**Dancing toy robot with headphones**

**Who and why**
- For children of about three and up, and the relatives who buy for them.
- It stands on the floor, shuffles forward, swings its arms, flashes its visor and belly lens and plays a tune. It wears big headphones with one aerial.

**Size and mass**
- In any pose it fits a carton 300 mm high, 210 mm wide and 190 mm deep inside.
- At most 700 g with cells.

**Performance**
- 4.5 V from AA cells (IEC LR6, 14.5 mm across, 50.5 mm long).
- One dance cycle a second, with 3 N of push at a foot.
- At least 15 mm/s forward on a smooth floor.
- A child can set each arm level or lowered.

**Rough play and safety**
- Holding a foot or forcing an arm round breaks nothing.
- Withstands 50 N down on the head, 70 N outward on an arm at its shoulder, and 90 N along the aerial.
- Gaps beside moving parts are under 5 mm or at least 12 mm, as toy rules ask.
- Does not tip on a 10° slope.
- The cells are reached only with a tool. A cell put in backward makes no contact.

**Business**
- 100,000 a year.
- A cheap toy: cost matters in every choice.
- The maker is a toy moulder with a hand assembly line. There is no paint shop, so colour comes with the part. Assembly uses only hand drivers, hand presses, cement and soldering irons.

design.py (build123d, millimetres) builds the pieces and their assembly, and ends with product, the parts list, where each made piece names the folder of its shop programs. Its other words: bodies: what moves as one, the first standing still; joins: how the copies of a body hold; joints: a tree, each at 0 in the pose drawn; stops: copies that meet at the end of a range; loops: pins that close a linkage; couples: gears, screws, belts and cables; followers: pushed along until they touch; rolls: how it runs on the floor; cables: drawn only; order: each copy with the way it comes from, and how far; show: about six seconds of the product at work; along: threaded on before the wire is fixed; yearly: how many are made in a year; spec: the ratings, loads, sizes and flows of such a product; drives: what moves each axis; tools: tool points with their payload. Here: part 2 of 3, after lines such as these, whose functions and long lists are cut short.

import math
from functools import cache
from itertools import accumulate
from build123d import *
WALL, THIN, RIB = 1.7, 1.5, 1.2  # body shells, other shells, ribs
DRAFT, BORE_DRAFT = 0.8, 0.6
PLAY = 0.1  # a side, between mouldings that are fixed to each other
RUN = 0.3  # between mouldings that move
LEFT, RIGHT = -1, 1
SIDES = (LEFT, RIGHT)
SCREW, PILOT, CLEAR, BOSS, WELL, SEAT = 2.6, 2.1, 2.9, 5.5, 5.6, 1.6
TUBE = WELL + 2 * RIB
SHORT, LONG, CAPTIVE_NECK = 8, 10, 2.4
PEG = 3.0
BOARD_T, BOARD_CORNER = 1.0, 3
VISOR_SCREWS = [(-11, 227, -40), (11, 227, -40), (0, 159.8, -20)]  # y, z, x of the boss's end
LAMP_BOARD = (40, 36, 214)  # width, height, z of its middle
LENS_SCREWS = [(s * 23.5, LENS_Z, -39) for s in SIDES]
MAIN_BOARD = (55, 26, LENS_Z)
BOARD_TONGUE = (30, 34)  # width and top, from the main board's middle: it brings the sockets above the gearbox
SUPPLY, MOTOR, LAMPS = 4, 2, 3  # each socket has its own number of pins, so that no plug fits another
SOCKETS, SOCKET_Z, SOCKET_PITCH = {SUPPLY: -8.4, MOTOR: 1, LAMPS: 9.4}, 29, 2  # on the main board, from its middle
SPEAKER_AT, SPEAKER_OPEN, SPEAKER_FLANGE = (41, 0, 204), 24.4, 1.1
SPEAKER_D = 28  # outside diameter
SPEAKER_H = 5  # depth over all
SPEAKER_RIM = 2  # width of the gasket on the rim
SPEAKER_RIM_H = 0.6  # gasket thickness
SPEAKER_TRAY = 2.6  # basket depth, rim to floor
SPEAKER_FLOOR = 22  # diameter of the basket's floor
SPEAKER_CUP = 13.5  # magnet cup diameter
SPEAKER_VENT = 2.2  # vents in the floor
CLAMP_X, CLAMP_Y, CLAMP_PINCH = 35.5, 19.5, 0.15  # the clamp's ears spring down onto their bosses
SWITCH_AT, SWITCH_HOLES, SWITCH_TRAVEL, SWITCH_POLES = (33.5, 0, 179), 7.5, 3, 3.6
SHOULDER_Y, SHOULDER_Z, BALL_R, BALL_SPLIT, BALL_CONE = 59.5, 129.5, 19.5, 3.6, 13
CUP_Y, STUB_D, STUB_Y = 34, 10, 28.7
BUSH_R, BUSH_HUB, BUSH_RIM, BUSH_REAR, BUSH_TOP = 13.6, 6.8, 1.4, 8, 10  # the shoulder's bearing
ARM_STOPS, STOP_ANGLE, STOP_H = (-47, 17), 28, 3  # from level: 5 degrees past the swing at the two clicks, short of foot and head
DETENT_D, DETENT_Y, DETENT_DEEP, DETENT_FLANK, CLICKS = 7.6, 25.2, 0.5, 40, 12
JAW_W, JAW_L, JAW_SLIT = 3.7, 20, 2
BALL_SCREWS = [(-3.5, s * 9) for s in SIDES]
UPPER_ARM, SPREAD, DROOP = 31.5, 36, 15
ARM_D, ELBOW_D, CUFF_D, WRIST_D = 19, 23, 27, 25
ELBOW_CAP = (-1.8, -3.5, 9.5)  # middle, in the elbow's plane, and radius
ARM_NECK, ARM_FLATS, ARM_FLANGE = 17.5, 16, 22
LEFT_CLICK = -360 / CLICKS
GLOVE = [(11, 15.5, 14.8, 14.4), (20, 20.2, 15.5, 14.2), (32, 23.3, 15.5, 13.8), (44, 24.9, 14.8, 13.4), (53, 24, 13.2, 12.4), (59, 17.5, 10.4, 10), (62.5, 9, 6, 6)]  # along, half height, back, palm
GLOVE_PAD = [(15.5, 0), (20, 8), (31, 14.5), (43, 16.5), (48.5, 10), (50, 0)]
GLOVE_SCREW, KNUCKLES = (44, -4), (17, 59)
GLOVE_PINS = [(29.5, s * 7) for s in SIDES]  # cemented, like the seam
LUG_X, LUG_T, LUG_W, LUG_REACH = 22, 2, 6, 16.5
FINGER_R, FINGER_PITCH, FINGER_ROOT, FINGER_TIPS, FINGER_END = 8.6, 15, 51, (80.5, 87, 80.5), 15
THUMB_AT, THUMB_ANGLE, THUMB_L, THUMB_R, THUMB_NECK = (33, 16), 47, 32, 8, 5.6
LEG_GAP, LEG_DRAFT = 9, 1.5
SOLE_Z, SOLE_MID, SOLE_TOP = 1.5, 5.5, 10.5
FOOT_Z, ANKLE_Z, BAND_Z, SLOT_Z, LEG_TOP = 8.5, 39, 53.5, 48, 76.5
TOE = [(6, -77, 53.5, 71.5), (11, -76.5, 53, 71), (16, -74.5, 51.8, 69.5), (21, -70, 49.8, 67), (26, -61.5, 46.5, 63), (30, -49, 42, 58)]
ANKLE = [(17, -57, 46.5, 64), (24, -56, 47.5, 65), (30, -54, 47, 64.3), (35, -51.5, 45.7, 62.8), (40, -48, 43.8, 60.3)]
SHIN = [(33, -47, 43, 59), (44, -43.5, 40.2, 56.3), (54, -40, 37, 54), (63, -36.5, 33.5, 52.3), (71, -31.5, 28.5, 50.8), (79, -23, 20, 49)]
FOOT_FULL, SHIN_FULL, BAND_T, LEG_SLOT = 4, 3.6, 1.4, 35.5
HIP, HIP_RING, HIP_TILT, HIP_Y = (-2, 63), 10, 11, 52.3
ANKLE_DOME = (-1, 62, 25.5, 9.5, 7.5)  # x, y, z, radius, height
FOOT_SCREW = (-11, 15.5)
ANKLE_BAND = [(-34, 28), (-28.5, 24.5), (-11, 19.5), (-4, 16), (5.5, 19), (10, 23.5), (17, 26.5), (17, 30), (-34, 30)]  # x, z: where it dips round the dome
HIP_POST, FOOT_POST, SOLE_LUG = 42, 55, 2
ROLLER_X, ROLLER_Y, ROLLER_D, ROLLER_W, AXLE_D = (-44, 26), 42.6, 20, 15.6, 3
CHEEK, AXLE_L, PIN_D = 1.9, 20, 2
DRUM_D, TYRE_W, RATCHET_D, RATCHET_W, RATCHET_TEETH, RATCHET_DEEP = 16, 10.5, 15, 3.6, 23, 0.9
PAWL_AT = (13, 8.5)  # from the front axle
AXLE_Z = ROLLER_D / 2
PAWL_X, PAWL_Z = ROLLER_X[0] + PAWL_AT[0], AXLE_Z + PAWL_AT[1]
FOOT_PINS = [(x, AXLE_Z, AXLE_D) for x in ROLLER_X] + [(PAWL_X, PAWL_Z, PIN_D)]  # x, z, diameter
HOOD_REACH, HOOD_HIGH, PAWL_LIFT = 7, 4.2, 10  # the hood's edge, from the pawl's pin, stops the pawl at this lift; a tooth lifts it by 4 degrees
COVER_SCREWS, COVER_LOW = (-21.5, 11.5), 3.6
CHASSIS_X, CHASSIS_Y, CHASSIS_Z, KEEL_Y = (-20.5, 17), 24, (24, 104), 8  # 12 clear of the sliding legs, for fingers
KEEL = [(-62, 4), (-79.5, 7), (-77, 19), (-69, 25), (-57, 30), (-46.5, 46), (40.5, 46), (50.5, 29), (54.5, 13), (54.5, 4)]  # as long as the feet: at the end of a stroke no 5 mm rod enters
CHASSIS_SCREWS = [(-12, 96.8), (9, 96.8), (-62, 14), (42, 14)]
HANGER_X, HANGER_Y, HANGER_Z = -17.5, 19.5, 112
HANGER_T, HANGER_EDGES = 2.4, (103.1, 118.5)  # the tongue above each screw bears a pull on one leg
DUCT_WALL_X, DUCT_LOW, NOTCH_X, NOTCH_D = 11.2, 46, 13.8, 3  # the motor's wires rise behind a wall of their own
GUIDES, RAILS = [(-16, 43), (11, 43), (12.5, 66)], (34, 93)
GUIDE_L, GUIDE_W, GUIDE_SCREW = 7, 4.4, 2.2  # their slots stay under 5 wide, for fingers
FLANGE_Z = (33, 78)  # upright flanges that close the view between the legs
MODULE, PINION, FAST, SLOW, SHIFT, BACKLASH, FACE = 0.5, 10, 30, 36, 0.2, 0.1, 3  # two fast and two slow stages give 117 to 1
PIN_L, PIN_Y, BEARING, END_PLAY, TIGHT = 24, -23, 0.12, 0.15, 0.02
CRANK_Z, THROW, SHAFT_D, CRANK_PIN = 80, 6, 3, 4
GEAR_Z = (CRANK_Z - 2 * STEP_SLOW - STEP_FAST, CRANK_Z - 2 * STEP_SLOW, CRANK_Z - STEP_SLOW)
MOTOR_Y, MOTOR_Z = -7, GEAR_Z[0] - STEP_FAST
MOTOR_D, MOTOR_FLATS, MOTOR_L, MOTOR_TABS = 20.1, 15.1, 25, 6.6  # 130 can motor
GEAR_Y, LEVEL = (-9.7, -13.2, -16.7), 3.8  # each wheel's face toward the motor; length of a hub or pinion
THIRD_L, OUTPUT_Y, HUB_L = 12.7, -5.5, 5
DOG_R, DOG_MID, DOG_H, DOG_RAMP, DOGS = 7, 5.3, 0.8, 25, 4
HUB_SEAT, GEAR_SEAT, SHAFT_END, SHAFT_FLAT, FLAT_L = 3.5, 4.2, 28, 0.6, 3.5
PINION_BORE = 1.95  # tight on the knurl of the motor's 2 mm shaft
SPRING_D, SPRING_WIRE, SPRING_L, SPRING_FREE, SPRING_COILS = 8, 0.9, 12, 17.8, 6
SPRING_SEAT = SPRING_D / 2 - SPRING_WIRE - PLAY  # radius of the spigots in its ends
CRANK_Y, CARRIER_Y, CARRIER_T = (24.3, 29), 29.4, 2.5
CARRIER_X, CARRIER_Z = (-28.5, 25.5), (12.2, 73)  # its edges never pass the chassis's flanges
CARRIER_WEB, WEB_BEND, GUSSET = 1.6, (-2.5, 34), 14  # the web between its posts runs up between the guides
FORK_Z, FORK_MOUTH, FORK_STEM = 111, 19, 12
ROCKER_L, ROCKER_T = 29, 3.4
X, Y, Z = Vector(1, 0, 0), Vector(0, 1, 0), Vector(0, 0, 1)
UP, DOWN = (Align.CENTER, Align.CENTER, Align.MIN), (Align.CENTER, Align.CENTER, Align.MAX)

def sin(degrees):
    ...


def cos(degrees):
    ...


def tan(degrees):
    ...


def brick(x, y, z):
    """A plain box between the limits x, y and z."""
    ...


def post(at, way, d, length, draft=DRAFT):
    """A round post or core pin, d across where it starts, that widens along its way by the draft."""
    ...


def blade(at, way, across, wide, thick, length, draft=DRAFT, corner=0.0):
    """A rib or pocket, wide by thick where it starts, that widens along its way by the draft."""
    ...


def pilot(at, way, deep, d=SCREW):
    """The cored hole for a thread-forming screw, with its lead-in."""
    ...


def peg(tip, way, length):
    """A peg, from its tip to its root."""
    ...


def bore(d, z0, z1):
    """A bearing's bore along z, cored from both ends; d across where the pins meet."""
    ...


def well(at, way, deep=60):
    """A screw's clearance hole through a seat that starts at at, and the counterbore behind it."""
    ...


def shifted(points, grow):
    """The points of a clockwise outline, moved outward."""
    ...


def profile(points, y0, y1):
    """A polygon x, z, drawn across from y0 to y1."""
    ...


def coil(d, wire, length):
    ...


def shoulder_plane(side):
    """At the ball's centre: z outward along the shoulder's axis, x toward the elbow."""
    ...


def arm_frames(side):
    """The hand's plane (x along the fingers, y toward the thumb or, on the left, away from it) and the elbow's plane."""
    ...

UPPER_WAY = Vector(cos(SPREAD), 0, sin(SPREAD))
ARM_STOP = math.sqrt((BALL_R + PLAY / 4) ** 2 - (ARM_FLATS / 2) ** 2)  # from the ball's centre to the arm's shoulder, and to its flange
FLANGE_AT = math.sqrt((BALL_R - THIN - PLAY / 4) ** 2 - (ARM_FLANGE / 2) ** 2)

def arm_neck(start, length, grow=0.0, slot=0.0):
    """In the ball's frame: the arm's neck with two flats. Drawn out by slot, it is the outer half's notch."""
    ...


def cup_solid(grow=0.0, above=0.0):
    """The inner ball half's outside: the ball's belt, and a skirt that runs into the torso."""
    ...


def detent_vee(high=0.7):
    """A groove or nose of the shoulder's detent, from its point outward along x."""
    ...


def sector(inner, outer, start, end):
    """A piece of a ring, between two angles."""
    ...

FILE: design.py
def make_ball_inner():
    floor, journal, tip = (y - SHOULDER_Y for y in (CUP_Y, STUB_Y, DETENT_Y))
    with BuildPart() as room:
        add(cup_solid(-THIN, 1))
        for x, y in BALL_SCREWS:
            add(post((x, y, 1), -Z, TUBE, 30, BORE_DRAFT) - post((x, y, 0), Z, BOSS + 2 * PLAY, 2), mode=Mode.SUBTRACT)
            add(blade((x * 1.5, y * 1.5, -2), -Z, Vector(x, y), 8, RIB, 30, BORE_DRAFT), mode=Mode.SUBTRACT)
    with BuildPart() as ball:
        add(cup_solid())
        add(post((0, 0, journal), Z, STUB_D - PLAY / 2, floor - journal + 1, BORE_DRAFT))
        add(post((0, 0, tip), Z, DETENT_D - PLAY, journal - tip, BORE_DRAFT))
        chamfer(ball.faces().sort_by(Axis.Z)[0].edges(), 0.3)
        with BuildSketch(Plane.XY.offset(journal)):  # grooves into which the rocker clicks
            with PolarLocations(DETENT_D / 2 - DETENT_DEEP, CLICKS, DROOP):
                Polygon(*detent_vee(), align=None)
        extrude(amount=tip - journal, mode=Mode.SUBTRACT)
        extrude(sector(BUSH_HUB + 1.2, BUSH_R - BUSH_RIM - RUN, -STOP_ANGLE / 2, STOP_ANGLE / 2).moved(Pos(0, 0, floor)), -STOP_H)  # lug for the stops
        add([room.part, post((0, 0, journal + 2.5), Z, STUB_D - 4, 8)], mode=Mode.SUBTRACT)
        add(post(UPPER_WAY * FLANGE_AT, UPPER_WAY, ARM_NECK + PLAY, 8, 0), mode=Mode.SUBTRACT)
        add(pilot((0, 0, tip), Z, 8), mode=Mode.SUBTRACT)
        for x, y in BALL_SCREWS:
            add(well((x, y, 0), -Z, 30), mode=Mode.SUBTRACT)
    return ball.part


def arm_parts(side):
    """In the elbow's plane: the ball's frame, the way from the ball to the elbow, and the hand's frame."""
    hand, elbow = arm_frames(side)
    ball = elbow.location.inverse() * shoulder_plane(side).location
    return ball, -ball.position.normalized(), elbow.location.inverse() * hand.location


def arm_cores(side):
    """What two side cores leave hollow, from the wrist and from the shoulder. Each forms one wall of the slanted upper arm.."""
    _, way, _ = arm_parts(side)
    lower, upper = (blade(Z.cross(way) * s * 12 - way * 2, -way, Z, ARM_FLATS - 3, ARM_NECK + 20.5, 60, BORE_DRAFT, 6.4) for s in (1, -1))
    with BuildPart() as fore:
        add(post((2 - ELBOW_D / 2, 0, 0), X, ELBOW_D - 2.8, 60))
        fillet(fore.faces().sort_by(Axis.X)[0].edges(), 8.4)
        add(post((-20, 0, 0), X, ELBOW_D - 3.3, 20) & lower)
    return fore.part, blade((6, 15.4, 0), -X, Y, 8.2, 11.6, 60, BORE_DRAFT, 0.6) & upper


def drafted_disc(at, way, d, thick, true_at, both=True):
    """A disc across a mould's parting: its first face, or both, are cones of 3 degrees, at their size on the diameter true_at."""
    apex, rim = -true_at / 2 * tan(3), (d - true_at) / 2 * tan(3)
    with BuildPart() as disc:
        with BuildSketch(Plane.XZ):
            Polygon((0, apex), (d / 2, rim), (d / 2, thick - rim * both), (0, thick - apex * both), align=None)
        revolve(axis=Axis.Z)
    return Plane(origin=at, z_dir=way).location * disc.part


def arm(side):
    ball, way, hand = arm_parts(side)
    centre = ball.position
    with BuildPart() as limb:
        with BuildSketch():
            with BuildLine():
                wrist = Polyline((-ELBOW_D / 2 - 0.5, 0), (LUG_X + LUG_T, 0), (LUG_X + LUG_T, WRIST_D / 2), (GLOVE[0][0] - 0.2, WRIST_D / 2), (GLOVE[0][0] - 0.5, CUFF_D / 2))
                Spline(wrist @ 1, (5, ELBOW_D / 2 + 0.8), (0, ELBOW_D / 2 + 0.4), (-9, 8), wrist @ 0, tangents=((-1, -0.3), (0, -1)))
            make_face()
        revolve(axis=Axis.X)
        add(Solid.make_sphere(ELBOW_CAP[2], Plane(origin=ELBOW_CAP[:2], x_dir=Y, z_dir=Z)))
        add(drafted_disc(centre + way * ARM_STOP, way, ARM_D, UPPER_ARM - ARM_STOP - 0.3, ARM_FLATS))
        add(drafted_disc((LUG_X - PLAY, 0, 0), X, 2 * LUG_REACH, LUG_T + PLAY, WRIST_D, False) & hand * brick((0, 30), (-30, 30), (-LUG_W / 2, LUG_W / 2)))  # lugs in the glove
        add(ball * arm_neck(FLANGE_AT - 1, 8))
        add(drafted_disc(centre + way * FLANGE_AT, -way, ARM_FLANGE, WALL, ARM_FLANGE))  # flange in the ball
        for core in arm_cores(side):
            add(core, mode=Mode.SUBTRACT)
    return limb.part


def make_left_arm():
    return arm(LEFT)


def make_right_arm():
    return arm(RIGHT)


def finger(tip, y, grow=0.0, root=FINGER_ROOT):
    """A finger along x, with the crease of its last joint. With grow it is plain."""
    r, crease = FINGER_R + grow, tip - FINGER_END
    with BuildPart() as one:
        with BuildSketch():
            with BuildLine():
                if grow:
                    side = Polyline((tip + grow, y), (root, y), (root, y + r), (crease + 3, y + r - 0.4 * (grow < 0)))
                else:
                    side = Polyline((tip, y), (root, y), (root, y + r), (crease - 0.6, y + r), (crease, y + r - 0.4), (crease + 0.6, y + r), (crease + 3, y + r))
                Spline(side @ 1, (tip - 4.5 + grow * 0.6, y + 0.8 * r - 0.2 * (grow < 0)), side @ 0, tangents=((1, -0.03), (0, -1)))
            make_face()
        revolve(axis=Axis((0, y, 0), X))
    return one.part


def finger_row(grow=0.0, root=FINGER_ROOT):
    return [finger(tip, (k - 1) * FINGER_PITCH, grow, root) for k, tip in enumerate(FINGER_TIPS)]


def make_fingers():
    with BuildPart() as block:
        add(finger_row())
        add(brick((FINGER_ROOT, FINGER_ROOT + THIN), (-FINGER_PITCH / 2, FINGER_PITCH / 2), (-FINGER_R - 1.4, FINGER_R + 1.4)))  # flange in the glove
        add(finger_row(-THIN - 0.2, FINGER_ROOT - 1), mode=Mode.SUBTRACT)
    return block.part


def thumb_solid(grow=0.0):
    """Along x, from a flange and a neck inside the glove."""
    neck, r = THUMB_NECK + grow, THUMB_R + grow
    with BuildPart() as one:
        with BuildSketch():
            with BuildLine():
                root = Polyline((THUMB_L + grow, 0), (-grow, 0), (-grow, neck + 1.2), (THIN + grow, neck + 1.2), (THIN + grow, neck), (3.2 - grow, neck), (3.2 - grow, neck + 0.9))
                Spline(root @ 1, (18, r), (THUMB_L - 4 + grow, 0.72 * r), root @ 0, tangents=((1, 0.15), (0, -1)))
            make_face()
        revolve(axis=Axis.X)
    return one.part


def thumb_core():
    with BuildPart() as core:
        add(post((THUMB_L - 3, 0, 0), -X, 2 * THUMB_NECK - 3.2, THUMB_L + 20, BORE_DRAFT))
        fillet(core.faces().sort_by(Axis.X)[-1].edges(), 3.5)
    return core.part


def make_thumb():
    with BuildPart() as thumb:
        add(thumb_solid())
        add(thumb_core(), mode=Mode.SUBTRACT)
    return thumb.part


def thumb_place(side):
    return Location((THUMB_AT[0], side * THUMB_AT[1], 0), (0, 0, side * THUMB_ANGLE))


@cache
def glove_solid(half, grow=0.0):
    """The glove's back (half = 1) or palm (-1), lofted from the cuff to the knuckles."""
    with BuildPart() as glove:
        for k, (x, high, back, palm) in enumerate(GLOVE):
            steep = math.hypot(1, max(0, GLOVE[k - 1][1] - high) / (x - GLOVE[k - 1][0])) if k else 1.1
            shift = grow * ((k == len(GLOVE) - 1) - (k == 0) + 0.6 * (k == len(GLOVE) - 2))
            with BuildSketch(Plane.YZ.offset(x + shift)):
                with Locations((0, -half * 0.2)):
                    Ellipse(high + grow * min(steep, 1.2), (back if half > 0 else palm) + grow * min(steep, 1.2) + 0.2)
        loft()
    return glove.part


def glove_pad(grow=0.0):
    """The raised shield on the glove's back."""
    points = shifted(GLOVE_PAD + [(x, -y) for x, y in GLOVE_PAD[-2:0:-1]], grow)
    with BuildPart() as pad:
        with BuildSketch():
            with BuildLine():
                Spline(points, periodic=True)
            make_face()
        extrude(amount=25)
    return pad.part


def glove_openings(side, gap=PLAY):
    """Where forearm, fingers and thumb pass the glove's wall."""
    mouth = blade((FINGER_ROOT - PLAY - gap, 0, 0), X, Y, 2 * (FINGER_PITCH + FINGER_R + gap), 2 * (FINGER_R + gap), 15, 0, FINGER_R - 0.6 + gap)
    return [post((0, 0, 0), X, WRIST_D + 2 * gap, LUG_X + LUG_T, 0), mouth, thumb_place(side) * thumb_solid(gap)]


def glove(side, half):
    """One shell of a glove. The hand's y points toward the thumb on the right hand, and away from it on the left."""
    way = Z * half
    screw, *pins = (Vector(x, side * y, 0) for x, y in (GLOVE_SCREW, *GLOVE_PINS))
    along = Vector(cos(THUMB_ANGLE), side * sin(THUMB_ANGLE))
    with BuildPart() as room:
        add(glove_solid(half, -THIN))
        add(blade((LUG_X - PLAY - RIB / 2, 0, 0), way, Y, 48, RIB, 20, BORE_DRAFT), mode=Mode.SUBTRACT)  # second cradle of the wrist, before its lugs
        add([blade((LUG_X + LUG_T + PLAY + RIB / 2, s * 18.5, 0), way, Y, 11, RIB, 20, BORE_DRAFT) for s in SIDES], mode=Mode.SUBTRACT)  # ribs behind the lugs
        add([blade((LUG_X + LUG_T / 2, s * (LUG_REACH - 2), half * (LUG_W / 2 + PLAY)), way, Y, RIB, LUG_T + 1, 20, BORE_DRAFT) for s in SIDES], mode=Mode.SUBTRACT)  # and beside them
        add([blade((FINGER_ROOT + x, 0, half * 7.5), way, Y, 26, RIB, 20, BORE_DRAFT) for x in (-RIB / 2 - PLAY, THIN + RIB / 2 + PLAY)], mode=Mode.SUBTRACT)  # ribs either side of the fingers' flange
        add([blade((FINGER_ROOT + THIN / 2, s * (FINGER_PITCH + RIB + 2 * PLAY) / 2, half * 7.6), way, X, THIN + 1, RIB, 20, BORE_DRAFT) for s in SIDES], mode=Mode.SUBTRACT)  # and at its ends
        add(blade(Vector(THUMB_AT[0], side * THUMB_AT[1]) + along * 2.35, way, along, RIB, 19, 20, BORE_DRAFT), mode=Mode.SUBTRACT)  # rib in the thumb's neck
        add([post(screw, way, BOSS if half > 0 else TUBE, 20), *[post(pin, way, BOSS if half > 0 else PEG + 0.4, 20) for pin in pins]], mode=Mode.SUBTRACT)
    with BuildPart() as shell:
        add(glove_solid(half))
        if half > 0:
            add(glove_solid(half, 1.3) & glove_pad())
        add(room.part, mode=Mode.SUBTRACT)
        split(bisect_by=Plane.XY, keep=Keep.TOP if half > 0 else Keep.BOTTOM)
        add(glove_openings(side), mode=Mode.SUBTRACT)
        with BuildSketch():  # the edge over the knuckles
            with BuildLine():
                x, (y, tip) = FINGER_ROOT - 3 * PLAY, KNUCKLES
                ends = Polyline((x, y), (x, 30), (70, 30), (70, -30), (x, -30), (x, -y))
                ThreePointArc(ends @ 1, (tip, 0), ends @ 0)
            make_face()
        extrude(amount=20, dir=way, taper=-1, mode=Mode.SUBTRACT)
        if half > 0:
            add(pilot(screw, Z, 12) + [post(pin, Z, PEG + PLAY, 12.5, -BORE_DRAFT) for pin in pins], mode=Mode.SUBTRACT)
        else:
            add(well(screw, -Z, 20), mode=Mode.SUBTRACT)
            add([peg(pin + Z * 6, -Z, 6) for pin in pins])
    return shell.part


def make_left_glove():
    return glove(LEFT, 1)


def make_left_palm():
    return glove(LEFT, -1)


def make_right_glove():
    return glove(RIGHT, 1)


def make_right_palm():
    return glove(RIGHT, -1)


def make_rocker():
    """About z, outward."""
    with BuildPart() as rocker:
        with BuildSketch():
            Circle((DETENT_D + PLAY) / 2 + JAW_W)
            with Locations((0, -ROCKER_L / 2)):
                SlotCenterToCenter(ROCKER_L, JAW_SLIT + 2 * JAW_W, rotation=90)
            Circle((DETENT_D + PLAY) / 2, mode=Mode.SUBTRACT)
            SlotOverall(2 * JAW_L, JAW_SLIT, rotation=90, mode=Mode.SUBTRACT)
            with PolarLocations(DETENT_D / 2 - DETENT_DEEP - 2 * TIGHT, 2):
                Polygon(*detent_vee(), align=None)
        extrude(amount=ROCKER_T)
        with Locations((0, -ROCKER_L)):
            Cylinder(CRANK_PIN / 2, CARRIER_Y + CARRIER_T + 0.6 - DETENT_Y, align=UP)
        add(post((0, -ROCKER_L, 0), Z, 1.7, 6, -BORE_DRAFT), mode=Mode.SUBTRACT)
        chamfer(rocker.faces().sort_by(Axis.Z)[-1].edges(), 0.4)
    return rocker.part


# ---------------------------------------------------------------- legs

def boot_section(z, toe, heel, side, full):
    """A level outline of the left leg: square-shouldered, with draft toward the outer side, and straight inside."""
    middle, half, inner = (toe + heel) / 2, (heel - toe) / 2, LEG_GAP - 5
    points = []
    for a in range(0, 181, 10):
        reach = (abs(cos(a)) ** full + abs(sin(a)) ** full) ** (-1 / full)
        out = reach * sin(a) * (side - inner)
        points.append(Vector(middle + reach * cos(a) * (half - out * tan(LEG_DRAFT)), -inner - out, z))
    return Wire([Edge.make_spline(points, [Vector(-tan(LEG_DRAFT), s) for s in SIDES], parameters=list(range(len(points)))), Edge.make_line(points[-1], points[0])])


def boot(rows, full, grow=0.0):
    """A loft through the rows, grown square to its skin."""
    wires = []
    for k, (z, *edges) in enumerate(rows):
        below, above = rows[max(k - 1, 0)], rows[min(k + 1, len(rows) - 1)]
        steep = [min(math.hypot(1, (b - a) / (above[0] - below[0])), 2.2) for a, b in zip(below[1:], above[1:])]
        wires.append(boot_section(z, *(edge + way * grow * s for edge, way, s in zip(edges, (-1, 1, 1), steep)), full))
    return Solid.make_loft(wires)


def level(z, fall=0.0):
    """All above the height z at the leg's inner edge; the plane falls toward the outer side by that angle, for draft."""
    return Location((0, -LEG_GAP, z), (fall, 0, 0)) * brick((-100, 100), (-100, 20), (0, 100))


def outside_gap():
    return brick((-100, 100), (-100, -LEG_GAP), (0, 100))


def hip_plane():
    return Plane(origin=(HIP[0], -HIP_Y, HIP[1]), x_dir=X, z_dir=(0, -cos(HIP_TILT), sin(HIP_TILT)))


def leg_slot(grow=0.0):
    """The open top of the leg, through which chassis and carrier come down."""
    with BuildPart() as slot:
        with BuildSketch(Plane.YZ) as section:
            Polygon((0, SLOT_Z - grow), (-LEG_SLOT - grow, SLOT_Z + 0.5 - grow), (-LEG_SLOT - 1.5 - grow, 90), (0, 90), align=None)
            fillet(section.vertices().sort_by_distance((0, -LEG_SLOT, SLOT_Z))[0], 3 + grow)
        extrude(amount=70, both=True)
    return slot.part


def make_left_leg():
    hip = Vector(HIP[0], -HIP_POST, HIP[1])
    with BuildPart() as room:
        add(boot(SHIN, SHIN_FULL, -THIN))
        add(post(hip + Y, -Y, TUBE + 0.6, 15), mode=Mode.SUBTRACT)
    with BuildPart() as leg:
        add(boot(SHIN, SHIN_FULL))
        add(boot(SHIN, SHIN_FULL, BAND_T) - level(BAND_Z, BORE_DRAFT) - post((HIP[0], -30, HIP[1]), -Y, 2 * HIP_RING + 9, 40))  # band, dipping round the hip
        add(Solid.make_torus(HIP_RING, 2, hip_plane().offset(-0.6)))
        add(room.part, mode=Mode.SUBTRACT)
        add(level(ANKLE_Z, BORE_DRAFT) & outside_gap(), mode=Mode.INTERSECT)
        add([level(LEG_TOP + 0.3, BORE_DRAFT), leg_slot()], mode=Mode.SUBTRACT)
        add(well(hip, -Y, 20) + [post(hip, Y, BOSS + RUN, 2)], mode=Mode.SUBTRACT)
    return leg.part


def ankle_dome(grow=0.0):
    x, y, z, r, high = ANKLE_DOME
    radius = (r * r + high * high) / (2 * high)
    return Solid.make_sphere(radius + grow, Plane(origin=(x, radius - y - high, z), x_dir=Y, z_dir=X))


def foot_room(grow):
    with BuildPart() as room:
        add(boot(TOE, FOOT_FULL, grow) - level(TOE[-1][0] - 2))
        add(boot(ANKLE, FOOT_FULL, grow) - level(ANKLE_Z + grow, BORE_DRAFT))
        add(boot(SHIN, SHIN_FULL, grow - THIN - PLAY + 0.3))
        add(ankle_dome(grow))
    return room.part


def make_left_foot():
    seat = Vector(FOOT_SCREW[0], -FOOT_POST - SOLE_LUG, FOOT_SCREW[1])
    with BuildPart() as foot:
        add(boot(TOE, FOOT_FULL))
        add(boot(ANKLE, FOOT_FULL) - level(ANKLE_Z, BORE_DRAFT))
        add(boot(TOE, FOOT_FULL, 1) & profile(ANKLE_BAND, -80, -50))
        add(ankle_dome())
        add(boot(SHIN, SHIN_FULL, -THIN - PLAY) - level(ANKLE_Z + 2, BORE_DRAFT))  # lip inside the leg
        add(foot_room(-THIN) - post(seat, -Y, TUBE + 0.6, 20), mode=Mode.SUBTRACT)
        add(level(FOOT_Z, -BORE_DRAFT) & outside_gap(), mode=Mode.INTERSECT)
        add(well(seat, -Y, 20), mode=Mode.SUBTRACT)
    return foot.part


def sole_rim(rows):
    """A loft of the foot's outline, through rows of z and growth."""
    return Solid.make_loft([boot_section(z, TOE[1][1] - grow, TOE[1][2] + grow, TOE[1][3] + grow, FOOT_FULL) for z, grow in rows])


def lug_hole():
    return post((FOOT_SCREW[0], 1 - FOOT_POST, FOOT_SCREW[1]), -Y, CLEAR, 40, 0)


def roller_windows():
    return [blade((x, -ROLLER_Y, SOLE_Z + THIN + PLAY), -Z, X, 18, ROLLER_W + 2 * RUN, 4, 2) for x in ROLLER_X]


def make_left_sole():
    floor = SOLE_Z + THIN
    with BuildPart() as room:
        add(sole_rim([(floor, 0.4), (SOLE_TOP + 1, 0.7)]))
        add([blade((x, -y, FOOT_Z + (y - LEG_GAP) * tan(BORE_DRAFT) - PLAY / 2), -Z, across, 9, RIB, 8) for x, y, across in ((-74, 16, X), (-72, 40, X), (-40, 69, Y), (14, 68, Y), (50, 40, X), (52, 16, X))], mode=Mode.SUBTRACT)  # ribs under the foot's edge
        add(blade((0, -LEG_GAP, FOOT_Z - PLAY), -Z, X, 200, 2 * THIN, 8), mode=Mode.SUBTRACT)  # low wall along the keel
    with BuildPart() as sole:
        add(sole_rim([(SOLE_Z, 1.2), (SOLE_Z + 1.8, 2.9), (SOLE_MID, 3.4)]))
        add(sole_rim([(SOLE_MID, 3.4), (SOLE_TOP - 2, 2.9), (SOLE_TOP, 1.8)]))
        add(room.part, mode=Mode.SUBTRACT)
        add([Location((0, -LEG_GAP, SOLE_MID), (s * DRAFT, 0, 0)) * brick((-100, 100), (0, 20), (-s, s * 20)) for s in SIDES], mode=Mode.SUBTRACT)
        for x, z, d in FOOT_PINS:  # cheeks with open seats, in which axles and pawl pin lie
            add([blade((x, s * (AXLE_L - CHEEK) / 2 - ROLLER_Y, z), -Z, X, 2 * d + 3, CHEEK - 0.2, z - floor + 0.5, BORE_DRAFT) for s in SIDES])
            add(post((x, AXLE_L / 2 + 1 - ROLLER_Y, z), -Y, d + PLAY, AXLE_L + 2, 0), mode=Mode.SUBTRACT)
        for x in COVER_SCREWS:  # bosses for the roller cover
            add(post((x, -ROLLER_Y, AXLE_Z), -Z, BOSS, AXLE_Z - floor + 0.5))
            add(pilot((x, -ROLLER_Y, AXLE_Z), -Z, 7.2), mode=Mode.SUBTRACT)
        add(blade((FOOT_SCREW[0], -FOOT_POST - SOLE_LUG / 2, FOOT_SCREW[1] + 4.5), -Z, X, 10, SOLE_LUG - 0.12, FOOT_SCREW[1] + 5 - floor, BORE_DRAFT))  # lug for the side screw
        add(roller_windows() + [lug_hole()], mode=Mode.SUBTRACT)
    return sole.part


def roller_box(grow=0.0):
    """The inside of the roller cover: a tray with a groove for each pin, and a stepped hood over the pawl."""
    hood = (PAWL_X - HOOD_REACH + THIN, PAWL_X + 4)

    def tier(ends, top, wide, less=0.0):
        return blade((sum(ends) / 2, 0, top + grow), -Z, X, ends[1] - ends[0] + 2 * (grow - less), wide + 2 * grow, top + grow, BORE_DRAFT)

    with BuildPart() as box:
        add([tier((ROLLER_X[0] - ROLLER_D / 2 - 1, ROLLER_X[1] + ROLLER_D / 2 + 1), AXLE_Z, 30), tier(hood, PAWL_Z, 30, -PLAY)])
        add([post((x, -15, z), Y, d + PLAY + 2 * grow, 30, 0) for x, z, d in FOOT_PINS])
        add(tier((-70, 70), PAWL_Z + PIN_D, AXLE_L + 2 * PLAY), mode=Mode.INTERSECT)
        add(tier(hood, PAWL_Z + HOOD_HIGH, ROLLER_W + 2 * RUN))
    return box.part


def cover_windows():
    """Where the rollers pass the cover; the front one also opens the hood for the pawl's blade."""
    tops = (PAWL_Z + HOOD_HIGH, AXLE_Z + AXLE_D + 1)
    return [blade((x, 0, top), -Z, X, ROLLER_D + 1, ROLLER_W + 2 * RUN, top, BORE_DRAFT) for x, top in zip(ROLLER_X, tops)]


def make_roller_cover():
    """Screwed on the sole, it shuts axles and pawl pin in their seats, and its hood keeps the pawl from falling over.."""
    with BuildPart() as cover:
        add(roller_box(THIN))
        split(bisect_by=Plane.XY.offset(COVER_LOW), keep=Keep.TOP)
        add(roller_box(), mode=Mode.SUBTRACT)
        add(cover_windows(), mode=Mode.SUBTRACT)
        with Locations(*[(x, 0, AXLE_Z) for x in COVER_SCREWS]):
            Hole(CLEAR / 2)
    return cover.part


def other_hand(piece):
    with BuildPart() as twin:
        add(mirror(piece, Plane.XZ, mode=Mode.PRIVATE))
    return twin.part


def make_right_leg():
    return other_hand(make_left_leg())


def make_right_foot():
    return other_hand(make_left_foot())


def make_right_sole():
    return other_hand(make_left_sole())


def wheel(d, wide, parting):
    """A drum about z with a web in its middle, drafted both ways from the parting."""
    with BuildPart() as drum:
        add([post((0, 0, parting), Z * way, d, length, -BORE_DRAFT) for way, length in ((-1, parting), (1, wide - parting))])
        for way in SIDES:
            start = (0, 0, wide / 2 + way * THIN / 2)
            add(post(start, Z * way, d - 2 * THIN - RUN, wide) - post(start, Z * way, AXLE_D + 3.2, wide, -DRAFT), mode=Mode.SUBTRACT)
    return drum.part


def make_roller():
    with BuildPart() as roller:
        add(wheel(ROLLER_D, ROLLER_W, ROLLER_W / 2))
        add(bore(AXLE_D + 2 * PLAY, 0, ROLLER_W), mode=Mode.SUBTRACT)
    return roller.part


def make_ratchet_roller():
    """The tyre's drum, a flange and the ratchet wheel, about z.."""
    r, step = RATCHET_D / 2, 360 / RATCHET_TEETH
    with BuildPart() as roller:
        add(post((0, 0, 0), Z, DRUM_D - PLAY, TYRE_W, BORE_DRAFT))
        add(post((0, 0, TYRE_W), Z, DRUM_D + 1.6, ROLLER_W - TYRE_W - RATCHET_W, 0))
        with BuildSketch(Plane.XY.offset(ROLLER_W - RATCHET_W)):
            Polygon(*[(radius * cos(k * step), radius * sin(k * step)) for k in range(RATCHET_TEETH) for radius in (r - RATCHET_DEEP, r)], align=None)
        extrude(amount=RATCHET_W)
        add(post((0, 0, TYRE_W), -Z, DRUM_D - 2 * THIN - RUN, 12) - post((0, 0, TYRE_W), -Z, AXLE_D + 3.4, 12, -DRAFT), mode=Mode.SUBTRACT)
        add(post((0, 0, TYRE_W + THIN), Z, RATCHET_D - 5, 6) - post((0, 0, TYRE_W + THIN), Z, AXLE_D + 3.2, 6, -DRAFT), mode=Mode.SUBTRACT)
        add(bore(AXLE_D + 2 * PLAY, 0, ROLLER_W), mode=Mode.SUBTRACT)
    return roller.part


def make_tyre():
    with BuildPart() as tyre:
        Cylinder(ROLLER_D / 2, TYRE_W, align=UP)
        fillet(tyre.edges().filter_by(GeomType.CIRCLE), 0.8)
        Cylinder(DRUM_D / 2 - 0.15, TYRE_W, align=UP, mode=Mode.SUBTRACT)
    return tyre.part


def make_pawl():
    """About its pin."""
    r = RATCHET_D / 2 - RATCHET_DEEP + 0.12
    tooth = 5 * 360 / RATCHET_TEETH
    tip = Vector(-PAWL_AT[0], -PAWL_AT[1]) + Vector(cos(tooth), sin(tooth)) * r + Vector(0.22, 0)
    with BuildPart() as pawl:
        with BuildSketch(Plane.XY.offset(ROLLER_W - RATCHET_W + 0.6)):
            Polygon((0, 2), (-12.5, 3.5), (-13.5, 2.5), (-13.5, 0), (tip.X - 0.05, -0.4), (tip.X, tip.Y), (tip.X + 0.5, tip.Y + 0.05), (-8.5, -1.2), (0, -2), align=None)
        extrude(amount=RATCHET_W - 0.6)
        add(post((0, 0, 0), Z, 4.6, ROLLER_W))
        add(bore(PIN_D + BEARING, 0, ROLLER_W), mode=Mode.SUBTRACT)
    return pawl.part


def dowel(d, length):
    with BuildPart() as pin:
        Cylinder(d / 2, length, align=UP)
        chamfer(pin.edges().filter_by(GeomType.CIRCLE), d / 10)
    return pin.part


def make_axle():
    return dowel(AXLE_D, AXLE_L)


def make_pawl_pin():
    return dowel(PIN_D, AXLE_L)


def pin_place(side, x, z=AXLE_Z):
    return Plane(origin=(x, side * (ROLLER_Y - AXLE_L / 2), z), z_dir=Y * side).location


def roller_place(side, x, z=AXLE_Z):
    """Both feet's ratchets face the same way, so z points to the robot's left on both."""
    return Plane(origin=(x, side * ROLLER_Y + ROLLER_W / 2, z), x_dir=X, z_dir=-Y).location


def web(start, end, reach):
    """A rib on the carrier between two places x, z, that stands out to reach."""
    a, b = (Vector(x, -reach, z) for x, z in (start, end))
    return blade((a + b) / 2, Y, b - a, (b - a).length + CARRIER_WEB, CARRIER_WEB, reach - CARRIER_Y - 1, BORE_DRAFT, 0.7)


def make_left_carrier():
    """The plate that slides on the chassis: level slots for the guides, an upright one for the crank, a fork for the rocker.."""
    (front, rear), (low, high), (x, z) = CARRIER_X, CARRIER_Z, FOOT_SCREW
    stem, mouth, rocker_z = FORK_STEM / 2, FORK_MOUTH / 2, SHOULDER_Z - ROCKER_L
    fork = [(stem, high), (stem, rocker_z), (mouth + 2.5, FORK_Z - 3), (mouth + 2.5, FORK_Z)]
    with BuildPart() as carrier:
        with BuildSketch(Plane.XZ.offset(CARRIER_Y)) as plate:
            Polygon(*[(-u, v) for u, v in fork[::-1]], (front, high), (front, 30), (x - 12.5, 26), (x - 12.5, low), (10, low), (rear, 30), (rear, high), *fork, align=None)
            fillet(plate.vertices(), 1.5)
            with Locations(*GUIDES):
                SlotOverall(GUIDE_L + 2 * (THROW + RUN), GUIDE_W + RUN, mode=Mode.SUBTRACT)
            with Locations((0, CRANK_Z)):
                SlotCenterToCenter(2 * THROW + 1, CRANK_PIN + RUN, rotation=90, mode=Mode.SUBTRACT)
            with Locations((0, FORK_Z)):
                SlotCenterToCenter(2 * (FORK_Z - rocker_z) + 1.5, CRANK_PIN + RUN, rotation=90, mode=Mode.SUBTRACT)
                RegularPolygon(mouth, 4, mode=Mode.SUBTRACT)  # lead-in: it finds the pin of an arm that lies on its stop
        extrude(amount=CARRIER_T)
        add([web(FOOT_SCREW, WEB_BEND, HIP_POST - 2), web(WEB_BEND, (WEB_BEND[0], HIP[1]), HIP_POST - 2), web(HIP, (HIP[0] - GUSSET, HIP[1]), HIP_POST - 4)])
        for gusset in (web((x - GUSSET, z), (x + GUSSET, z), FOOT_POST), web((x, z), (x, z + GUSSET), FOOT_POST)):
            add(gusset & post((x, 2 - FOOT_POST, z), Y, BOSS - 1, FOOT_POST - CARRIER_Y - 3, 24))
        for (x, z), reach in ((HIP, HIP_POST), (FOOT_SCREW, FOOT_POST)):
            add(post((x, -reach, z), Y, BOSS, reach - CARRIER_Y - 1))
            add(pilot((x, -reach, z), Y, 9) + [post((x, 8.5 - reach, z), Y, PILOT + 0.5, 20, BORE_DRAFT)], mode=Mode.SUBTRACT)
    return carrier.part


def make_right_carrier():
    return other_hand(make_left_carrier())


# ---------------------------------------------------------------- chassis and gear train

def chassis_solid(side, grow=0.0, start=0.0):
    """Half of the gear case with the keel that fills the gap between the feet."""
    (x0, x1), (z0, z1) = CHASSIS_X, CHASSIS_Z
    with BuildPart() as half:
        for corners, radius, deep in (([(x0, z0), (x0, z1), (x1, z1), (x1, z0)], 4, CHASSIS_Y), (KEEL, 7.5, KEEL_Y)):
            with BuildSketch(Plane.XZ.offset(-side * start)) as outline:
                Polygon(*corners[::-1], align=None)
                fillet(outline.vertices(), radius)
                if grow:
                    offset(amount=grow)
            extrude(amount=-side * (deep + grow - start), taper=DRAFT)
    return half.part


def motor_outline(y, way, length, grow):
    """The outline of the motor's can, grown and drawn along y."""
    at = (0, y, MOTOR_Z)
    return post(at, way, MOTOR_D + 2 * grow, length, BORE_DRAFT) & blade(at, way, X, 40, MOTOR_FLATS + 2 * grow, length, BORE_DRAFT)


def crush_ribs():
    """Four thin ribs in the cradle, with a lead-in, that pinch the motor's flats and keep its pinion in mesh."""
    flat, mouth, end = MOTOR_FLATS / 2 - 2 * TIGHT, MOTOR_Y + 2, MOTOR_Y + MOTOR_L
    with BuildPart() as ribs:
        for x, s in [(x, s) for x in (-4, 4) for s in SIDES]:
            with BuildSketch(Plane.YZ.offset(x)):
                Polygon(*[(y, MOTOR_Z + s * z) for y, z in ((mouth, flat + 0.6), (mouth + 1.5, flat), (end, flat), (end, flat + 0.6))][::s], align=None)
            extrude(amount=0.4, both=True)
    return ribs.solids()

def pin_bosses(side):
    """Where each gear pin's boss ends."""
    ends = [(y + LEVEL, y - FACE - LEVEL) for y in GEAR_Y[:2]] + [(GEAR_Y[2] + THIRD_L, GEAR_Y[2] - FACE)]
    return [Vector(0, end[side == LEFT] + side * END_PLAY, z) for end, z in zip(ends, GEAR_Z)]


def hanger_slot(side):
    with BuildPart() as slot:
        with BuildSketch(Plane.YZ.offset(HANGER_X - 1)):
            with Locations((side * (HANGER_Y + 10), HANGER_Z)):
                SlotCenterToCenter(20, CLEAR)
        extrude(amount=5)
    return slot.part


def wire_notch(grow=0.0):
    return post((NOTCH_X, 0, CHASSIS_Z[1] - 4), Z, NOTCH_D + 2 * grow, 6, 0)


def chassis(side):
    way, wall = Y * side, side * CHASSIS_Y
    with BuildPart() as room:
        add(chassis_solid(side, -THIN, -1))
        add([post((x, 0, z), way, TUBE if side == LEFT else BOSS, 30, BORE_DRAFT) for x, z in CHASSIS_SCREWS], mode=Mode.SUBTRACT)
        add(post((0, side * (CHASSIS_Y - 3.5), CRANK_Z), way, SHAFT_D + 3, 5), mode=Mode.SUBTRACT)
        add(blade((DUCT_WALL_X, side * PLAY, (DUCT_LOW + CHASSIS_Z[1]) / 2), way, Z, CHASSIS_Z[1] - DUCT_LOW, RIB, 30, BORE_DRAFT), mode=Mode.SUBTRACT)  # keeps the wires off gears and clutch
    with BuildPart() as half:
        add(chassis_solid(side))
        add(room.part, mode=Mode.SUBTRACT)
        if side == RIGHT:
            add(motor_outline(MOTOR_Y + 2, Y, CHASSIS_Y - MOTOR_Y - 3, THIN))  # motor cradle
            add(blade((0, CHASSIS_Y - THIN, MOTOR_Z), -Y, X, 16.5, 9, 6), mode=Mode.SUBTRACT)
            add(blade((MOTOR_D / 2, CHASSIS_Y - THIN, MOTOR_Z), -Y, X, 7, 9, 29), mode=Mode.SUBTRACT)  # way for its wires
        else:
            add([blade((s * 7, MOTOR_Y - PLAY, MOTOR_Z - 2.5), -Y, X, 3.5, RIB, CHASSIS_Y + MOTOR_Y - 1) for s in SIDES])  # ribs on the motor's face
        for end in pin_bosses(side):
            add(post(end, way, 4.6, abs(wall - end.Y) - 1, BORE_DRAFT))
            add(post((0, PIN_Y + (side == RIGHT) * PIN_L + side * PLAY, end.Z), -way, PIN_D + (BEARING / 2 if side == LEFT else -TIGHT), 12, 0), mode=Mode.SUBTRACT)
            if side == RIGHT:
                add(post((0, PIN_Y + PIN_L + THIN, end.Z), way, 2.2, 30, BORE_DRAFT), mode=Mode.SUBTRACT)
        if side == RIGHT:
            add(motor_outline(MOTOR_Y + MOTOR_L, -Y, 30, PLAY), mode=Mode.SUBTRACT)
            add(crush_ribs())
        add([blade((sum(CHASSIS_X) / 2, side * (CARRIER_Y - PLAY), z), -way, X, CHASSIS_X[1] - CHASSIS_X[0] - 2 * RIB, RIB, CARRIER_Y - CHASSIS_Y + 0.5) for z in RAILS])
        add([blade((x, side * (CARRIER_Y - PLAY), sum(FLANGE_Z) / 2), -way, Z, FLANGE_Z[1] - FLANGE_Z[0], RIB, CARRIER_Y - CHASSIS_Y + 0.5) for x in (CHASSIS_X[0] + 1.2, CHASSIS_X[1] - 1.2)])
        for x, z in GUIDES:
            tip = Vector(x, side * (CARRIER_Y + CARRIER_T + 2 * PLAY), z)
            add(blade(tip, -way, X, GUIDE_L - PLAY / 2, GUIDE_W, abs(tip.Y) - CHASSIS_Y + 0.5, BORE_DRAFT, GUIDE_W / 2 - PLAY))
            add(pilot(tip, -way, SHORT + 0.7, GUIDE_SCREW), mode=Mode.SUBTRACT)
        low, high = HANGER_EDGES
        add(blade((HANGER_X + HANGER_T / 2, side * (HANGER_Y + 4), (low + high) / 2), -way, Z, high - low, HANGER_T - PLAY, HANGER_Y + 4, BORE_DRAFT) - hanger_slot(side))  # hanger
        add([post((0, side * 19, CRANK_Z), way, SHAFT_D + BEARING, 7, 0), wire_notch()], mode=Mode.SUBTRACT)
        for x, z in CHASSIS_SCREWS:
            if side == LEFT:
                add(well((x, 0, z), -Y, 30), mode=Mode.SUBTRACT)
            else:
                add(pilot((x, 0, z), Y, 30), mode=Mode.SUBTRACT)
    return half.part


def make_left_chassis():
    return chassis(LEFT)


def make_right_chassis():
    return chassis(RIGHT)


def teeth(count, shift=0.0, thinned=0.0):
    """An involute outline of 20 degrees, with a tooth on x."""
    pitch = MODULE * count / 2
    base, root, tip = pitch * cos(20), pitch - MODULE * (1.25 - shift), pitch + MODULE * (1 + shift)

    def involute(r):
        angle = math.acos(min(base / r, 1))
        return math.degrees(math.tan(angle) - angle)

    def flank(r, k, way):
        half = math.degrees((math.pi * MODULE / 2 + 2 * shift * MODULE * tan(20) - thinned) / (2 * pitch)) + involute(pitch) - involute(r)
        return r * cos(360 * k / count + way * half), r * sin(360 * k / count + way * half)

    start = max(base, root)
    with BuildSketch() as outline:
        with BuildLine():
            for k in range(count):
                for way in SIDES:
                    ThreePointArc(*(flank(r, k, way) for r in (start, (start + tip) / 2, tip)))
                    if root < base:
                        Line(flank(root, k, way), flank(base, k, way))
                Line(flank(tip, k, -1), flank(tip, k, 1))
                Line(flank(root, k, 1), flank(root, k + 1, -1))
        make_face()
    return outline.sketch


def dish(count, hub, z, way):
    """The ring that is cored out of a wheel's face, between hub and rim."""
    return post((0, 0, z - way * 0.7), Z * way, MODULE * count - 4.2, 1, 10) - post((0, 0, z - way * 0.7), Z * way, hub, 1, -10)


def make_pinion():
    with BuildPart() as pinion:
        extrude(teeth(PINION, SHIFT), LEVEL)
        Cylinder(PINION_BORE / 2, LEVEL, align=UP, mode=Mode.SUBTRACT)
    return pinion.part


def make_fast_gear():
    """First and second stage: a hub, a wheel from z = 0 and a pinion.."""
    with BuildPart() as gear:
        extrude(teeth(FAST, 0, BACKLASH), FACE)
        add([dish(FAST, 7, 0, -1), dish(FAST, 7, FACE, 1)], mode=Mode.SUBTRACT)
        extrude(teeth(PINION, SHIFT), FACE + LEVEL)
        add(post((0, 0, -LEVEL), Z, 3.8, LEVEL, BORE_DRAFT))
        add(bore(PIN_D + BEARING, -LEVEL, FACE + LEVEL), mode=Mode.SUBTRACT)
    return gear.part


def make_third_gear():
    """A wheel from z = 0, and a long hub below it that ends in the last pinion.."""
    with BuildPart() as gear:
        extrude(teeth(SLOW, 0, BACKLASH), FACE)
        add([dish(SLOW, 7.5, 0, -1), dish(SLOW, 7.5, FACE, 1)], mode=Mode.SUBTRACT)
        extrude(teeth(PINION, SHIFT), -THIRD_L)
        add(post((0, 0, 5 - THIRD_L), Z, 6.4, THIRD_L - 5))
        add(bore(PIN_D + BEARING, -THIRD_L, FACE), mode=Mode.SUBTRACT)
    return gear.part


def dogs(z, grow=0.0):
    """The clutch's face teeth, pointing down from z. Their flanks are radial ramps, of DOG_RAMP degrees at the middle radius."""
    with BuildPart() as ring:
        for k in range(DOGS):
            for r in (3.6 - 10 * grow, DOG_R - 0.6 + 20 * grow):
                tip, run = (half * r / DOG_MID for half in (0.6 + grow, DOG_H / tan(DOG_RAMP)))
                with BuildSketch(Plane.YZ.rotated((0, 0, 360 * k / DOGS)).offset(r)):
                    Polygon((-tip - run, z), (-tip, z - DOG_H - grow), (tip, z - DOG_H - grow), (tip + run, z), align=None)
            loft(ruled=True)
    return ring.part


def make_output_gear():
    """Free on the crank shaft, with notches for the clutch hub's teeth."""
    with BuildPart() as gear:
        extrude(teeth(SLOW, 0, BACKLASH), FACE)
        add(post((0, 0, FACE), Z, 2 * DOG_R - 0.4, DOG_H + 2 * PLAY, 0) - post((0, 0, FACE), Z, 8, 2, 0))
        add(dogs(FACE + DOG_H + 2 * PLAY, 0.04), mode=Mode.SUBTRACT)
        add(dish(SLOW, SPRING_D + 1, 0, -1), mode=Mode.SUBTRACT)
        Cylinder(SPRING_D / 2 + 0.2, 2, align=DOWN)
        Cylinder(SPRING_SEAT, 3, align=DOWN)
        add(bore(GEAR_SEAT + BEARING, -3, FACE), mode=Mode.SUBTRACT)
    return gear.part


def make_clutch_hub():
    """Pressed on the shaft's knurl, up to its shoulder. Against 20 N of the spring the greased teeth ride out at 80 to 125 mN m
    (friction of 0.1 to 0.2 in ramps, mesh, bore and spring seat), a third of the motor's stall.."""
    with BuildPart() as hub:
        Cylinder(DOG_R, 1.8, align=UP)
        add(post((0, 0, 0), Z, 7.6, HUB_L, -DRAFT))
        add(dogs(0))
        Cylinder(HUB_SEAT / 2 - 0.04, 20, mode=Mode.SUBTRACT)
    return hub.part


def make_clutch_spring():
    return coil(SPRING_D, SPRING_WIRE, SPRING_L)


HUB_Y, SPRING_Y = OUTPUT_Y - FACE - DOG_H - 2 * PLAY, OUTPUT_Y + 2
COLLAR_Y = SPRING_Y + SPRING_L
SHAFT_PROFILE = [(0, -SHAFT_END), (SHAFT_D / 2 - 0.3, -SHAFT_END), (SHAFT_D / 2, 0.6 - SHAFT_END), (SHAFT_D / 2, HUB_Y - HUB_L - 1), (HUB_SEAT / 2, HUB_Y - HUB_L), (HUB_SEAT / 2, HUB_Y),
                 (GEAR_SEAT / 2, HUB_Y), (GEAR_SEAT / 2, COLLAR_Y - 1), (SPRING_SEAT, COLLAR_Y), (SPRING_D / 2 + 0.2, COLLAR_Y), (SPRING_D / 2 + 0.2, COLLAR_Y + 1.2),
                 (SHAFT_D / 2, COLLAR_Y + 1.2), (SHAFT_D / 2, SHAFT_END - 0.6), (SHAFT_D / 2 - 0.3, SHAFT_END), (0, SHAFT_END)]


def make_crank_shaft():
    """Along z: a collar for the clutch spring, a knurled seat and a shoulder for the hub, and opposite flats that set the cranks half a turn apart.."""
    with BuildPart() as shaft:
        with BuildSketch(Plane.XZ):
            Polygon(*SHAFT_PROFILE, align=None)
        revolve(axis=Axis.Z)
        add([brick((-2, 2), (s * (SHAFT_D / 2 - SHAFT_FLAT), s * 2), (s * (SHAFT_END - FLAT_L), s * (SHAFT_END + 1))) for s in SIDES], mode=Mode.SUBTRACT)
    return shaft.part


def make_crank():
    """About z, outward, with its pin on y. It is pressed on until the shaft's end meets the floor of its D-shaped bore.."""
    long, deep = CRANK_Y[1] - CRANK_Y[0], SHAFT_END - CRANK_Y[0]
    with BuildPart() as crank:
        with BuildSketch(Plane.XY.offset(long)):
            Circle(THROW + CRANK_PIN / 2 + 0.5)
        extrude(amount=-2)
        add(post((0, 0, 0), Z, 7, long - 1))
        with Locations((0, THROW, long)):
            Cylinder(CRANK_PIN / 2, CARRIER_Y + CARRIER_T + 0.4 - CRANK_Y[1], align=UP)
        chamfer(crank.faces().sort_by(Axis.Z)[-1].edges(), 0.4)
        with BuildSketch():
            Circle(SHAFT_D / 2 - 0.04)
            with Locations((0, SHAFT_D / 2 - SHAFT_FLAT - TIGHT)):
                Rectangle(SHAFT_D, SHAFT_D, align=(Align.CENTER, Align.MIN), mode=Mode.SUBTRACT)
        extrude(amount=deep, mode=Mode.SUBTRACT)
        add([post((0, 0, 0), Z, SHAFT_D + 0.6, 1, -40), post((0, THROW, long - 3), Z, 1.6, 5, -BORE_DRAFT)], mode=Mode.SUBTRACT)
    return crank.part


def on_axis(y, z, turn=0.0):
    """A place on an axis of the gear train; z points to the robot's left and, unturned, x points up."""
    return Plane(origin=(0, y, z), x_dir=Z, z_dir=-Y).location * Rot(0, 0, turn)


def make_speaker_clamp():
    """About z, from its ears to the speaker's rim.."""
    reach = SPEAKER_AT[0] - SPEAKER_FLANGE - CLAMP_X
    with BuildPart() as clamp:
        with BuildSketch():
            Circle(SPEAKER_D / 2 + 0.4)
            SlotCenterToCenter(2 * CLAMP_Y, 7)
            with GridLocations(2 * CLAMP_Y, 0, 2, 1):
                Circle(CLEAR / 2, mode=Mode.SUBTRACT)
        extrude(amount=-SEAT)
        add(post((0, 0, reach), -Z, SPEAKER_D - RUN, reach))
        add(post((0, 0, -SEAT), Z, SPEAKER_OPEN, 8), mode=Mode.SUBTRACT)
    return clamp.part


# ---------------------------------------------------------------- boards

def board(corners, screws, leads):
    with BuildPart() as laminate:
        with BuildSketch() as outline:
            Polygon(*corners, align=None)
            fillet(outline.vertices(), BOARD_CORNER)
            with Locations(*screws):
                Circle(CLEAR / 2, mode=Mode.SUBTRACT)
            with Locations(*leads):
                Circle(0.4, mode=Mode.SUBTRACT)
        extrude(amount=BOARD_T)
    return laminate.part


def both_sides(half):
    """The corners of a board, from those of its right half."""
    return half + [(-x, y) for x, y in half[::-1]]


def socket_pins(pins):
    """Where a socket's pins stand across the main board."""
    return [SOCKETS[pins] + (k - (pins - 1) / 2) * SOCKET_PITCH for k in range(pins)]


MAIN_CORNERS = both_sides([(MAIN_BOARD[0] / 2, s * MAIN_BOARD[1] / 2) for s in SIDES] + [(BOARD_TONGUE[0] / 2, y) for y in (MAIN_BOARD[1] / 2, BOARD_TONGUE[1])])
LAMP_CORNERS = both_sides([(LAMP_BOARD[0] / 2, s * LAMP_BOARD[1] / 2) for s in SIDES])
MAIN_HOLES = [(-y, z - MAIN_BOARD[2]) for y, z, _ in LENS_SCREWS]
LAMP_HOLES = [(-y, z - LAMP_BOARD[2]) for y, z, _ in VISOR_SCREWS[:2]]
LAMP_PADS = [(-2, -6), (2, -6)]


def make_main_board():
    return board(MAIN_CORNERS, MAIN_HOLES, [(x, SOCKET_Z) for pins in SOCKETS for x in socket_pins(pins)])


def make_lamp_board():
    return board(LAMP_CORNERS, LAMP_HOLES, LAMP_PADS)


def facing_front(x, z):
    return Plane(origin=(x, 0, z), x_dir=-Y, z_dir=-X).location


# ---------------------------------------------------------------- bought parts

def screw(d, length, head, washer=0.0):
    """A cross-recessed pan head screw that forms its own thread."""
    high = 0.83 * d
    with BuildPart() as one:
        Cylinder(head / 2, high, align=UP)
        fillet(one.faces().sort_by(Axis.Z)[-1].edges(), 0.35 * d)
        if washer:
            Cylinder(washer / 2, 0.7, align=UP)
        Cylinder(d / 2, length - 0.8 * d, align=DOWN)
        with Locations((0, 0, -length)):
            Cone(0.1 * d, d / 2, 0.8 * d, align=UP)
        with Locations((0, 0, high)):
            for turn in (0, 90):
                Box(d, 0.22 * d, 0.5 * d, rotation=(0, 0, turn), align=DOWN, mode=Mode.SUBTRACT)
    return one.part


def make_screw():
    return screw(SCREW, SHORT, 4.9)


def make_long_screw():
    return screw(SCREW, LONG, 4.9)


def make_washer_screw():
    return screw(SCREW, SHORT, 4.9, 8)


def make_guide_screw():
    return screw(GUIDE_SCREW, SHORT, 4.2, 8)


def make_rocker_screw():
    return screw(SCREW, 6, 4.9, 10)


def make_cover_screw():
    """A captive screw: its neck is turned down under the head."""
    with BuildPart() as one:
        add(make_screw())
        with BuildSketch():
            Circle(SCREW)
            Circle(0.95, mode=Mode.SUBTRACT)
        extrude(amount=-CAPTIVE_NECK, mode=Mode.SUBTRACT)
    return one.part


def make_switch_screw():
    return screw(2, 5, 3.8)


def make_gear_pin():
    return dowel(PIN_D, PIN_L)


def make_motor():
    with BuildPart() as motor:
        for less, length in ((0, MOTOR_L - 5), (1, MOTOR_L)):  # can and end cap
            with BuildSketch():
                Circle((MOTOR_D - less) / 2)
                Rectangle(MOTOR_D, MOTOR_FLATS - less, mode=Mode.INTERSECT)
            extrude(amount=-length)
        fillet(motor.faces().sort_by(Axis.Z)[-1].edges(), 0.9)
        Cylinder(3.05, 1.6, align=UP)
        Cylinder(PIN_D / 2 + 0.02, 5.2, mode=Mode.SUBTRACT)
        with Locations((0, 0, -MOTOR_L)):
            Cylinder(3.05, 1.5, align=DOWN)
            with GridLocations(2 * MOTOR_TABS, 0, 2, 1):
                Box(0.4, 2, 3, align=DOWN)
    return motor.part


def make_motor_shaft():
    with BuildPart() as shaft:
        with Locations((0, 0, -2.5)):
            Cylinder(PIN_D / 2, 11.5, align=UP)
        chamfer(shaft.edges().group_by(Axis.Z)[-1], 0.2)
    return shaft.part


def make_speaker_basket():
    a, b, g = SPEAKER_D / 2 - SPEAKER_RIM - 0.8, SPEAKER_FLOOR / 2, -SPEAKER_RIM_H
    with BuildPart() as basket:
        with BuildSketch(Plane.XZ):  # 0.5 mm sheet, pressed to a tray with a flat rim
            with BuildLine():
                Polyline((0, -SPEAKER_TRAY), (b, -SPEAKER_TRAY), (a, g), (SPEAKER_D / 2, g), (SPEAKER_D / 2, g - 0.5), (a + 0.5, g - 0.5), (b + 0.4, -SPEAKER_TRAY - 0.5), (0, -SPEAKER_TRAY - 0.5), close=True)
            make_face()
        revolve(axis=Axis.Z)
        with PolarLocations((SPEAKER_CUP + SPEAKER_FLOOR) / 4, 6):
            Cylinder(SPEAKER_VENT / 2, 100, mode=Mode.SUBTRACT)
        with Locations((0, 0, -SPEAKER_H)):
            Cylinder(SPEAKER_CUP / 2, SPEAKER_H - SPEAKER_TRAY, align=(Align.CENTER, Align.CENTER, Align.MIN))  # the magnet in its cup
        fillet(basket.edges().group_by(Axis.Z)[0], 0.5)
    return basket.part


def make_speaker_cone():
    a, g, c = SPEAKER_D / 2 - SPEAKER_RIM, -SPEAKER_RIM_H, SPEAKER_CUP * 0.36
    roll, low = 0.07 * SPEAKER_D, -SPEAKER_TRAY + 0.6
    with BuildPart() as cone:
        with BuildSketch(Plane.XZ):  # rim, roll, cone and dome: one curve drawn twice, 0.25 mm apart
            with BuildLine():
                for up in (0, 0.25):
                    Line((a - 0.02, g + up), (a - 0.8, g + up))
                    ThreePointArc((a - 0.8, g + up), (a - 0.8 - roll / 2, g + up + 0.1 * roll), (a - 0.8 - roll, g + up))
                    Line((a - 0.8 - roll, g + up), (c, low + up))
                    ThreePointArc((c, low + up), (c / 2, low + up + 0.19 * c), (0, low + up + 0.25 * c))
                Line((a - 0.02, g), (a - 0.02, g + 0.25))
                Line((0, low + 0.25 * c), (0, low + 0.25 * c + 0.25))
            make_face()
        revolve(axis=Axis.Z)
    return cone.part


def make_speaker_gasket():
    with BuildPart() as gasket:
        Cylinder(SPEAKER_D / 2, SPEAKER_RIM_H, align=(Align.CENTER, Align.CENTER, Align.MAX))
        Cylinder(SPEAKER_D / 2 - SPEAKER_RIM, SPEAKER_RIM_H, align=(Align.CENTER, Align.CENTER, Align.MAX), mode=Mode.SUBTRACT)
    return gasket.part


def make_speaker_terminals():
    wide = (SPEAKER_FLOOR - SPEAKER_CUP) / 2 - 0.6
    with BuildPart() as terminals:
        with Locations((0, -(SPEAKER_FLOOR + SPEAKER_CUP) / 4, -SPEAKER_TRAY - 0.5)):
            Box(SPEAKER_CUP * 0.38, wide, 0.6, align=(Align.CENTER, Align.CENTER, Align.MAX))
        with Locations((-SPEAKER_CUP * 0.1, -(SPEAKER_FLOOR + SPEAKER_CUP) / 4, -SPEAKER_TRAY - 1.1), (SPEAKER_CUP * 0.1, -(SPEAKER_FLOOR + SPEAKER_CUP) / 4, -SPEAKER_TRAY - 1.1)):
            Cylinder(min(wide, SPEAKER_CUP * 0.2) * 0.4, 0.2, align=(Align.CENTER, Align.CENTER, Align.MAX))  # solder
    return terminals.part


def make_switch():
    """SS-22F15: the face of its mounting plate on z = 0, the body and two rows of three lugs below."""
    with BuildPart() as switch:
        with BuildSketch():
            RectangleRounded(19.6, 7.4, 1)
            with GridLocations(2 * SWITCH_HOLES, 0, 2, 1):
                Circle(1.1, mode=Mode.SUBTRACT)
        extrude(amount=-0.4)
        Box(10.6, 7.4, 5, align=DOWN)
        Box(3.1 + SWITCH_TRAVEL, 3.1, 2.05, align=DOWN, mode=Mode.SUBTRACT)
        with GridLocations(3, SWITCH_POLES, 3, 2), Locations((0, 0, -5)):
            Box(0.4, 1.6, 3, align=DOWN)
    return switch.part


def make_switch_lever():
    with BuildPart() as lever:
        with Locations((0, 0, -2)):
            Box(3, 3, 10, align=UP)
        chamfer(lever.faces().sort_by(Axis.Z)[-1].edges(), 0.4)
    return lever.part


def make_socket(pins=MOTOR):
    """JST PH, standing on z = 0, with its key slot."""
    row = (pins - 1) * SOCKET_PITCH
    with BuildPart() as socket:
        Box(row + 3.9, 4.5, 6, align=UP)
        with Locations((0, 0, 1.5)):
            Box(row + 2.9, 3.5, 5, align=UP, mode=Mode.SUBTRACT)
        with Locations((0, 2, 2.5)):
            Box(row - 0.7, 2, 5, align=UP, mode=Mode.SUBTRACT)
        with GridLocations(SOCKET_PITCH, 0, pins, 1):
            Cylinder(0.3, 3.2, align=DOWN)
    return socket.part


def make_plug(pins=MOTOR):
    """JST PHR, as it sits in the socket."""
    row = (pins - 1) * SOCKET_PITCH
    with BuildPart() as plug:
        with Locations((0, 0, 1.5)):
            Box(row + 2.9 + TIGHT, 3.5, 4.6, align=UP)
        with Locations((0, 0, 6.1)):
            Box(row + 3.8, 4.5, 1.9, align=UP)
        with Locations((0, 1.9, 2.6)):
            Box(row - 0.9, 0.7, 3.5, align=UP)
    return plug.part


# ---------------------------------------------------------------- assembly

def driven(at, way):
    """The place of a screw whose head bears at at, driven along way."""
    return Plane(origin=at, z_dir=-Vector(way)).location


def arm_pose(side):
    return Pos(0, 0, SHOULDER_Z) * Rot(0, LEFT_CLICK if side == LEFT else 0, 0) * Pos(0, 0, -SHOULDER_Z)


BALL_AT = {s: arm_pose(s) * shoulder_plane(s).location for s in SIDES}
HAND_AT = {s: arm_pose(s) * arm_frames(s)[0].location for s in SIDES}
ELBOW_AT = {s: arm_pose(s) * arm_frames(s)[1].location for s in SIDES}
MAIN_AT = facing_front(LENS_SCREWS[0][2] + SEAT + BOARD_T, MAIN_BOARD[2])
LAMP_AT = facing_front(VISOR_SCREWS[0][2] + SEAT + BOARD_T, LAMP_BOARD[2])
SOCKET_AT = {pins: MAIN_AT * Location((x, SOCKET_Z, 0), (180, 0, 0)) for pins, x in SOCKETS.items()}
SPEAKER_PLACE = Plane(origin=SPEAKER_AT, x_dir=Y, z_dir=X).location
SWITCH_PLACE = Plane(origin=SWITCH_AT, x_dir=Y, z_dir=X).location
